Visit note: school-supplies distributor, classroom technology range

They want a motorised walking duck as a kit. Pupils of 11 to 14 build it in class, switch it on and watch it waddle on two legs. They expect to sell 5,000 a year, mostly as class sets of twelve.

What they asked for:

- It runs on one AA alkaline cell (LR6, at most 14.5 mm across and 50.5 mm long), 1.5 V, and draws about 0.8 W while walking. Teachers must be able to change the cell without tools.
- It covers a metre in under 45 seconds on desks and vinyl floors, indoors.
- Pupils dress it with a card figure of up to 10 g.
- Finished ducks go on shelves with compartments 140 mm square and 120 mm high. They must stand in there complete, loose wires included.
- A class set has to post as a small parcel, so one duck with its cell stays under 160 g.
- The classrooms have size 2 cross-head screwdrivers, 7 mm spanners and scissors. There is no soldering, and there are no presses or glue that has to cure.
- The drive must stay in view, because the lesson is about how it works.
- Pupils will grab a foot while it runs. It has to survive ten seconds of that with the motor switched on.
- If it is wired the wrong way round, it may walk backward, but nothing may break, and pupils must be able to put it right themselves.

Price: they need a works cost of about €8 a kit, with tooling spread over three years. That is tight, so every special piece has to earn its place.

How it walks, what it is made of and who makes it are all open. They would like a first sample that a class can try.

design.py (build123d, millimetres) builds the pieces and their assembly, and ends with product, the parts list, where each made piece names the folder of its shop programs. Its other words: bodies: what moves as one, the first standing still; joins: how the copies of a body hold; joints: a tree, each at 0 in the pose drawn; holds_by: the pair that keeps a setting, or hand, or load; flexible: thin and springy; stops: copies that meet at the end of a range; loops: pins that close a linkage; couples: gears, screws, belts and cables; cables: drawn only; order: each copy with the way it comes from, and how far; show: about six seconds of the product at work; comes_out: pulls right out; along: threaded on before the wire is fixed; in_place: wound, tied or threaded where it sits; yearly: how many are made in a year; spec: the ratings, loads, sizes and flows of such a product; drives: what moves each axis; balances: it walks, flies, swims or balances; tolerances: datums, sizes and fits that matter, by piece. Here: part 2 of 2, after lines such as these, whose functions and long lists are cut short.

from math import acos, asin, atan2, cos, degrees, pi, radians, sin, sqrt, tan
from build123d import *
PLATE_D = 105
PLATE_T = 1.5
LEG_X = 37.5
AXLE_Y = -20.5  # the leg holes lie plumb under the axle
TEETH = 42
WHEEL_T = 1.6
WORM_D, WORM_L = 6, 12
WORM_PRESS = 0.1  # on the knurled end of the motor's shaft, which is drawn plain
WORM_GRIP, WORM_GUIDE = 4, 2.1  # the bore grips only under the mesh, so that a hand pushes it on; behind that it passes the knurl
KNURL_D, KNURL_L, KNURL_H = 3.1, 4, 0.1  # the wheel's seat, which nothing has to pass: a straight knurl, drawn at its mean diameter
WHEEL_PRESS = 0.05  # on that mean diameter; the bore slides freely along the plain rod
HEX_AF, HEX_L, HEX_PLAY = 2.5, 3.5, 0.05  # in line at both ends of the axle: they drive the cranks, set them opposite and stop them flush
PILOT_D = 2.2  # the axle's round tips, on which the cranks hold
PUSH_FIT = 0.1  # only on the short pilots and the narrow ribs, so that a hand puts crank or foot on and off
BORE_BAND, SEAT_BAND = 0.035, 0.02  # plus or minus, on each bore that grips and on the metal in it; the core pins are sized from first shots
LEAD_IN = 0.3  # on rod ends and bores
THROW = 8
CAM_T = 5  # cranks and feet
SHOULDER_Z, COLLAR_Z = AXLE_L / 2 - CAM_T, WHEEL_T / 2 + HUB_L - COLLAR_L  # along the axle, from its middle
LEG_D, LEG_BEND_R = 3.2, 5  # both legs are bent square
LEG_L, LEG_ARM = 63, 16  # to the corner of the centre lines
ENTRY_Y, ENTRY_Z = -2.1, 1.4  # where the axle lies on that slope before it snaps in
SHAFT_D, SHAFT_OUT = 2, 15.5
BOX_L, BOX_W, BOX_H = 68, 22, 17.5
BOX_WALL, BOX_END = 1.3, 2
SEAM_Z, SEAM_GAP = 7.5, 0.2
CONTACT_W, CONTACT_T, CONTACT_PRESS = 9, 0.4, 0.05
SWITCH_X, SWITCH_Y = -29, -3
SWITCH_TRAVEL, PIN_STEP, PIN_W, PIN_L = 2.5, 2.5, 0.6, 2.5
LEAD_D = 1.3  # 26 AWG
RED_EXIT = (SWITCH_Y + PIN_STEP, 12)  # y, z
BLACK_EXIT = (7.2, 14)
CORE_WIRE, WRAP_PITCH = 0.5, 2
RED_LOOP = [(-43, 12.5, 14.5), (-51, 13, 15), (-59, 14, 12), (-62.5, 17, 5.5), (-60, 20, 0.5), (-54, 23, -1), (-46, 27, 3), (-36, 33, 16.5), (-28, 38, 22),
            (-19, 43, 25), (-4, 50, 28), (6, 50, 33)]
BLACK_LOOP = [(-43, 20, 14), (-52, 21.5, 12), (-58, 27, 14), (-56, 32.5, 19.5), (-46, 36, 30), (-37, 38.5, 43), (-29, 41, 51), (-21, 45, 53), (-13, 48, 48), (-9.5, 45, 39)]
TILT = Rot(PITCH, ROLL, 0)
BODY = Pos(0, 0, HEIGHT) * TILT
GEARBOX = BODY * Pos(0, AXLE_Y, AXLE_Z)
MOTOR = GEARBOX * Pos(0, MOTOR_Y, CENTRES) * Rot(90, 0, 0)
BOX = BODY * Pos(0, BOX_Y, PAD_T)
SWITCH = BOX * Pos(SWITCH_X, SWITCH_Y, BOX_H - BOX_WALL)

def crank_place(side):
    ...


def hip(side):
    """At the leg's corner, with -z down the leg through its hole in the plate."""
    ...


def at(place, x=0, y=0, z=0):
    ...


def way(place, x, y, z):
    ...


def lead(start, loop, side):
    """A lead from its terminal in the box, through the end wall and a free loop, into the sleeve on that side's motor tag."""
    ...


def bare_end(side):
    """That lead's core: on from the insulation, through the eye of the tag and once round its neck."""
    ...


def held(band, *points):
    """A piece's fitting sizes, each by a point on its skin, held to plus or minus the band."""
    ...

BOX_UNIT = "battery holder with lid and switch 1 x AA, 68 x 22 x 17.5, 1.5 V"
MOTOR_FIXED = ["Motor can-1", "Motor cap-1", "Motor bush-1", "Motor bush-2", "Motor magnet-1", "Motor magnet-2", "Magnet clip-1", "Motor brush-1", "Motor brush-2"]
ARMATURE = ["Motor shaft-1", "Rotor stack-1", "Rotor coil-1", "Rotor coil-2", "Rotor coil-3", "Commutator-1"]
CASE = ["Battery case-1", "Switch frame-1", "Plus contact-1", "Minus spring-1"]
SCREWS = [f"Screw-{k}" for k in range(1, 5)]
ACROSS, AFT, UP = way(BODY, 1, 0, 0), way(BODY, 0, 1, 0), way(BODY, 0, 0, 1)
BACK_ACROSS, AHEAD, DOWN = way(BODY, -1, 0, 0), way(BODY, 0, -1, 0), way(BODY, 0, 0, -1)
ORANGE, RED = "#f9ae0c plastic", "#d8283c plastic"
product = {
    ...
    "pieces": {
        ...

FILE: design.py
        "Switch frame": {"bought": BOX_UNIT, "material": "steel", "finish": "zinc steel", "grams": 0.35},
        "Switch knob": {"bought": BOX_UNIT, "material": "pom", "finish": "black plastic", "grams": 0.08},
        "Plus contact": {"bought": BOX_UNIT, "material": "steel", "finish": "nickel", "grams": 0.3},
        "Minus spring": {"bought": BOX_UNIT, "material": "spring steel", "finish": "nickel", "grams": 0.5},
    },
    "tolerances": {
        "Worm": held(BORE_BAND, ((SHAFT_D - WORM_PRESS) / 2, 0, WORM_L - WORM_GRIP / 2)),
        "Worm wheel": held(BORE_BAND, ((KNURL_D - WHEEL_PRESS) / 2, 0, WHEEL_T)),
        "Crank": held(BORE_BAND, ((PILOT_D - PUSH_FIT) / 2, 0, HEX_L + LEAD_IN)),  # one pin forms this bore and the socket's ribs, to the same band
        "Foot": held(BORE_BAND, ((LEG_D - PUSH_FIT) / 2, 0, CAM_T / 2)),  # the bore and its ribs alike
        "Axle": held(SEAT_BAND, (KNURL_D / 2, 0, COLLAR_Z - KNURL_L / 2), *[(PILOT_D / 2, 0, side * (SHOULDER_Z + HEX_L + LEAD_IN)) for side in (-1, 1)]),
        "Leg": held(SEAT_BAND, (LEG_D / 2, 0, CAM_T / 2 - LEG_L)),
    },
    "bodies": {
        "frame": ["Body plate-1", "Bracket-1"],
        "rotor": [*ARMATURE, "Worm-1"],
        "crankshaft": ["Axle-1", "Worm wheel-1", "Nut-14", "Washer-1", "Crank-1", "Crank-2"],  # nut and washer ride loose on the axle
        "right leg": ["Leg-1", "Foot-1"],
        "left leg": ["Leg-2", "Foot-2"],
        "battery case": [*CASE, "Cell-1"],
        "switch knob": ["Switch knob-1"],
    },
    "joins": [
        ["Worm-1", "Motor shaft-1", "press"],
        ["Worm wheel-1", "Axle-1", "press"],
        ["Crank-1", "Axle-1", "press"],
        ["Crank-2", "Axle-1", "press"],
        ["Foot-1", "Leg-1", "press"],
        ["Foot-2", "Leg-2", "press"],
        ["Motor can-1", "Bracket-1", "snap"],
        ["Cable tie-1", "Motor can-1", "tie"],
        ["Cable tie-1", "Bracket-1", "tie"],
        ["Cell-1", "Battery case-1", "snap"],
        ["Minus spring-1", "Battery case-1", "press"],
        ["Axle-1", "Bracket-1", "snap"],  # captive only: it turns in its seats
        ["Tail tube-1", "Screw-5", "press"],  # the thread bites into the hose
        ["Tail tip-1", "Tail tube-1", "press"],
        ["Sleeve-1", "Motor brush-1", "press"],  # both are stretched over their tags
        ["Sleeve-2", "Motor brush-2", "press"],
        ["Sticky pad-1", "Body plate-1", "glue"],
        ["Sticky pad-1", "Battery lid-1", "glue"],
    ],
    "joints": [
        {"name": "axle", "type": "hinge", "on": "frame", "moves": "crankshaft", "at": at(GEARBOX), "axis": ACROSS},
        {"name": "rotor", "type": "hinge", "on": "frame", "moves": "rotor", "at": at(MOTOR), "axis": AFT},
        {"name": "right hip", "type": "hinge", "on": "crankshaft", "moves": "right leg", "at": at(crank_place(1), 0, THROW, CAM_T / 2), "axis": ACROSS},
        {"name": "left hip", "type": "hinge", "on": "crankshaft", "moves": "left leg", "at": at(crank_place(-1), 0, THROW, CAM_T / 2), "axis": ACROSS},
        {"name": "battery case", "type": "slide", "on": "frame", "moves": "battery case", "at": at(BOX, z=SEAM_Z), "axis": ACROSS, "range": [0, BOX_L],
         "comes_out": True, "holds_by": ["Battery lid-1", "Battery case-1"]},  # off its lid, and then only as far as its leads reach
        {"name": "switch", "type": "slide", "on": "battery case", "moves": "switch knob", "at": at(SWITCH), "axis": AFT, "range": [0, SWITCH_TRAVEL]},
    ],
    "stops": [
        {"joint": "switch", "at": 0, "between": ["Switch knob-1", "Battery case-1"]},
        {"joint": "switch", "at": SWITCH_TRAVEL, "between": ["Switch knob-1", "Battery case-1"]},
    ],
    # Each leg slides and rocks in a round hole of the plate
    "loops": [
        {"between": [name, "frame"], "type": "slot", "at": at(BODY, side * LEG_X, AXLE_Y, -PLATE_T / 2), "axis": ACROSS, "along": way(hip(side), 0, 0, 1)}
        for name, side in (("right leg", 1), ("left leg", -1))
    ],
    "couples": [{"follows": "axle", "drive": "rotor", "ratio": 1 / TEETH, "between": ["Worm wheel-1", "Worm-1"]}],
    # 1.1 mN m at 3750 rpm and 6 mN m at stall; through 42:1 at 35 percent the axle has 16 mN m at 89 rpm, and 88 mN m at stall.
    "drives": [{"joint": "rotor", "by": ["Motor can-1", "Motor shaft-1"], "rated": 0.0011, "peak": 0.006, "speed": 22500}],
    "balances": True,  # it walks
    # One rail: an AA cell, 1.5 V, 0.5 A walking and 2.3 A at most when stalled. There is no board, sensor or fuse; the slide switch is the only stop.
    # Cell plus, plus contact, switch, red lead, right motor tag, brushes and coils, left motor tag, black lead, spring, cell minus.
    # Swapping the two leads reverses the walk: the builder tries it, and so they have no keyed plug.
    "cables": [
        {"d": LEAD_D, "finish": RED, "through": lead((SWITCH_X - PIN_W / 2, *RED_EXIT), RED_LOOP, 1)},
        {"d": LEAD_D, "finish": "black plastic", "through": lead((BOX_L / 2 - BOX_END - CONTACT_T, *BLACK_EXIT), BLACK_LOOP, -1)},
        *[{"d": CORE_WIRE, "finish": "tin", "through": bare_end(side)} for side in (1, -1)],
    ],
    "order": [
        {"group": "motor", "steps": [
            {"put": [*MOTOR_FIXED, *ARMATURE]},
            {"put": ["Worm-1"], "from": AHEAD, "travel": 20},
        ]},
        {"group": "axle", "steps": [
            {"put": ["Axle-1"]},
            {"put": ["Worm wheel-1"], "from": BACK_ACROSS, "travel": 40},
            {"put": ["Nut-14"], "from": BACK_ACROSS, "travel": 40},
            {"put": ["Washer-1"], "from": BACK_ACROSS, "travel": 40},
        ]},
        {"group": "battery", "steps": [
            {"put": [*CASE, "Switch knob-1"]},
            {"put": ["Cell-1"], "from": DOWN, "travel": 25},
            {"put": ["Battery lid-1"], "from": BACK_ACROSS, "travel": BOX_L + 5},
            {"put": ["Sticky pad-1"], "from": DOWN, "travel": 10},
        ]},
        {"put": ["Bracket-1"]},
        {"put": ["@axle"], "path": [at(TILT, y=ENTRY_Y, z=ENTRY_Z), at(TILT, z=40)]},  # down the slot, then aft under the roof, while the lips are still free
        {"put": ["@motor"], "from": UP, "travel": 30},
        {"put": ["Cable tie-1"], "in_place": "tied"},
        {"put": ["Crank-1"], "from": ACROSS, "travel": 15},
        {"put": ["Crank-2"], "from": BACK_ACROSS, "travel": 15},
        {"put": ["Leg-1"], "from": ACROSS, "travel": 20},
        {"put": ["Leg-2"], "from": BACK_ACROSS, "travel": 20},
        {"put": SCREWS, "from": UP, "travel": 50},
        {"put": [f"Nut-{k}" for k in range(1, 5)], "from": DOWN, "travel": 20},
        {"put": [f"Nut-{k}" for k in range(5, 9)], "from": DOWN, "travel": 20},
        {"put": ["Body plate-1"], "from": DOWN, "travel": 55},  # with the cranks turned upright, both legs hang plumb over their holes
        {"put": [f"Nut-{k}" for k in range(9, 13)], "from": DOWN, "travel": 15},
        {"put": ["Screw-5"], "from": UP, "travel": 25},
        {"put": ["Nut-13"], "from": DOWN, "travel": 20},
        {"put": ["Tail tube-1"], "from": DOWN, "travel": 20},
        {"put": ["Tail tip-1"], "from": DOWN, "travel": 20},
        {"put": ["@battery"], "path": [at(TILT, z=1), at(TILT, x=-90)]},
        {"put": ["Foot-1"], "from": way(hip(1), 0, 0, -1), "travel": 15},
        {"put": ["Foot-2"], "from": way(hip(-1), 0, 0, -1), "travel": 15},
        {"put": ["Sleeve-1", "Sleeve-2"], "from": AFT, "travel": 15},
    ],
    # Walking ahead: it leans onto the shorter leg, whose foot pushes aft while the other slides forward, some 22 mm a turn.
    "show": [
        {"move": {"switch": SWITCH_TRAVEL}, "seconds": 0.5},
        {"move": {"rotor": 7 * 360 * TEETH}, "seconds": 5, "steady": True},
        {"move": {"switch": 0}, "seconds": 0.5},
    ],
    "spec": {
        "grams": 140,
        "size": [PLATE_D, None, 100],
        "volts": 1.5,
        "watts": 0.8,
        "loads": [{"joint": "axle", "newton_metres": 0.088}],  # the motor stalled
    },
}
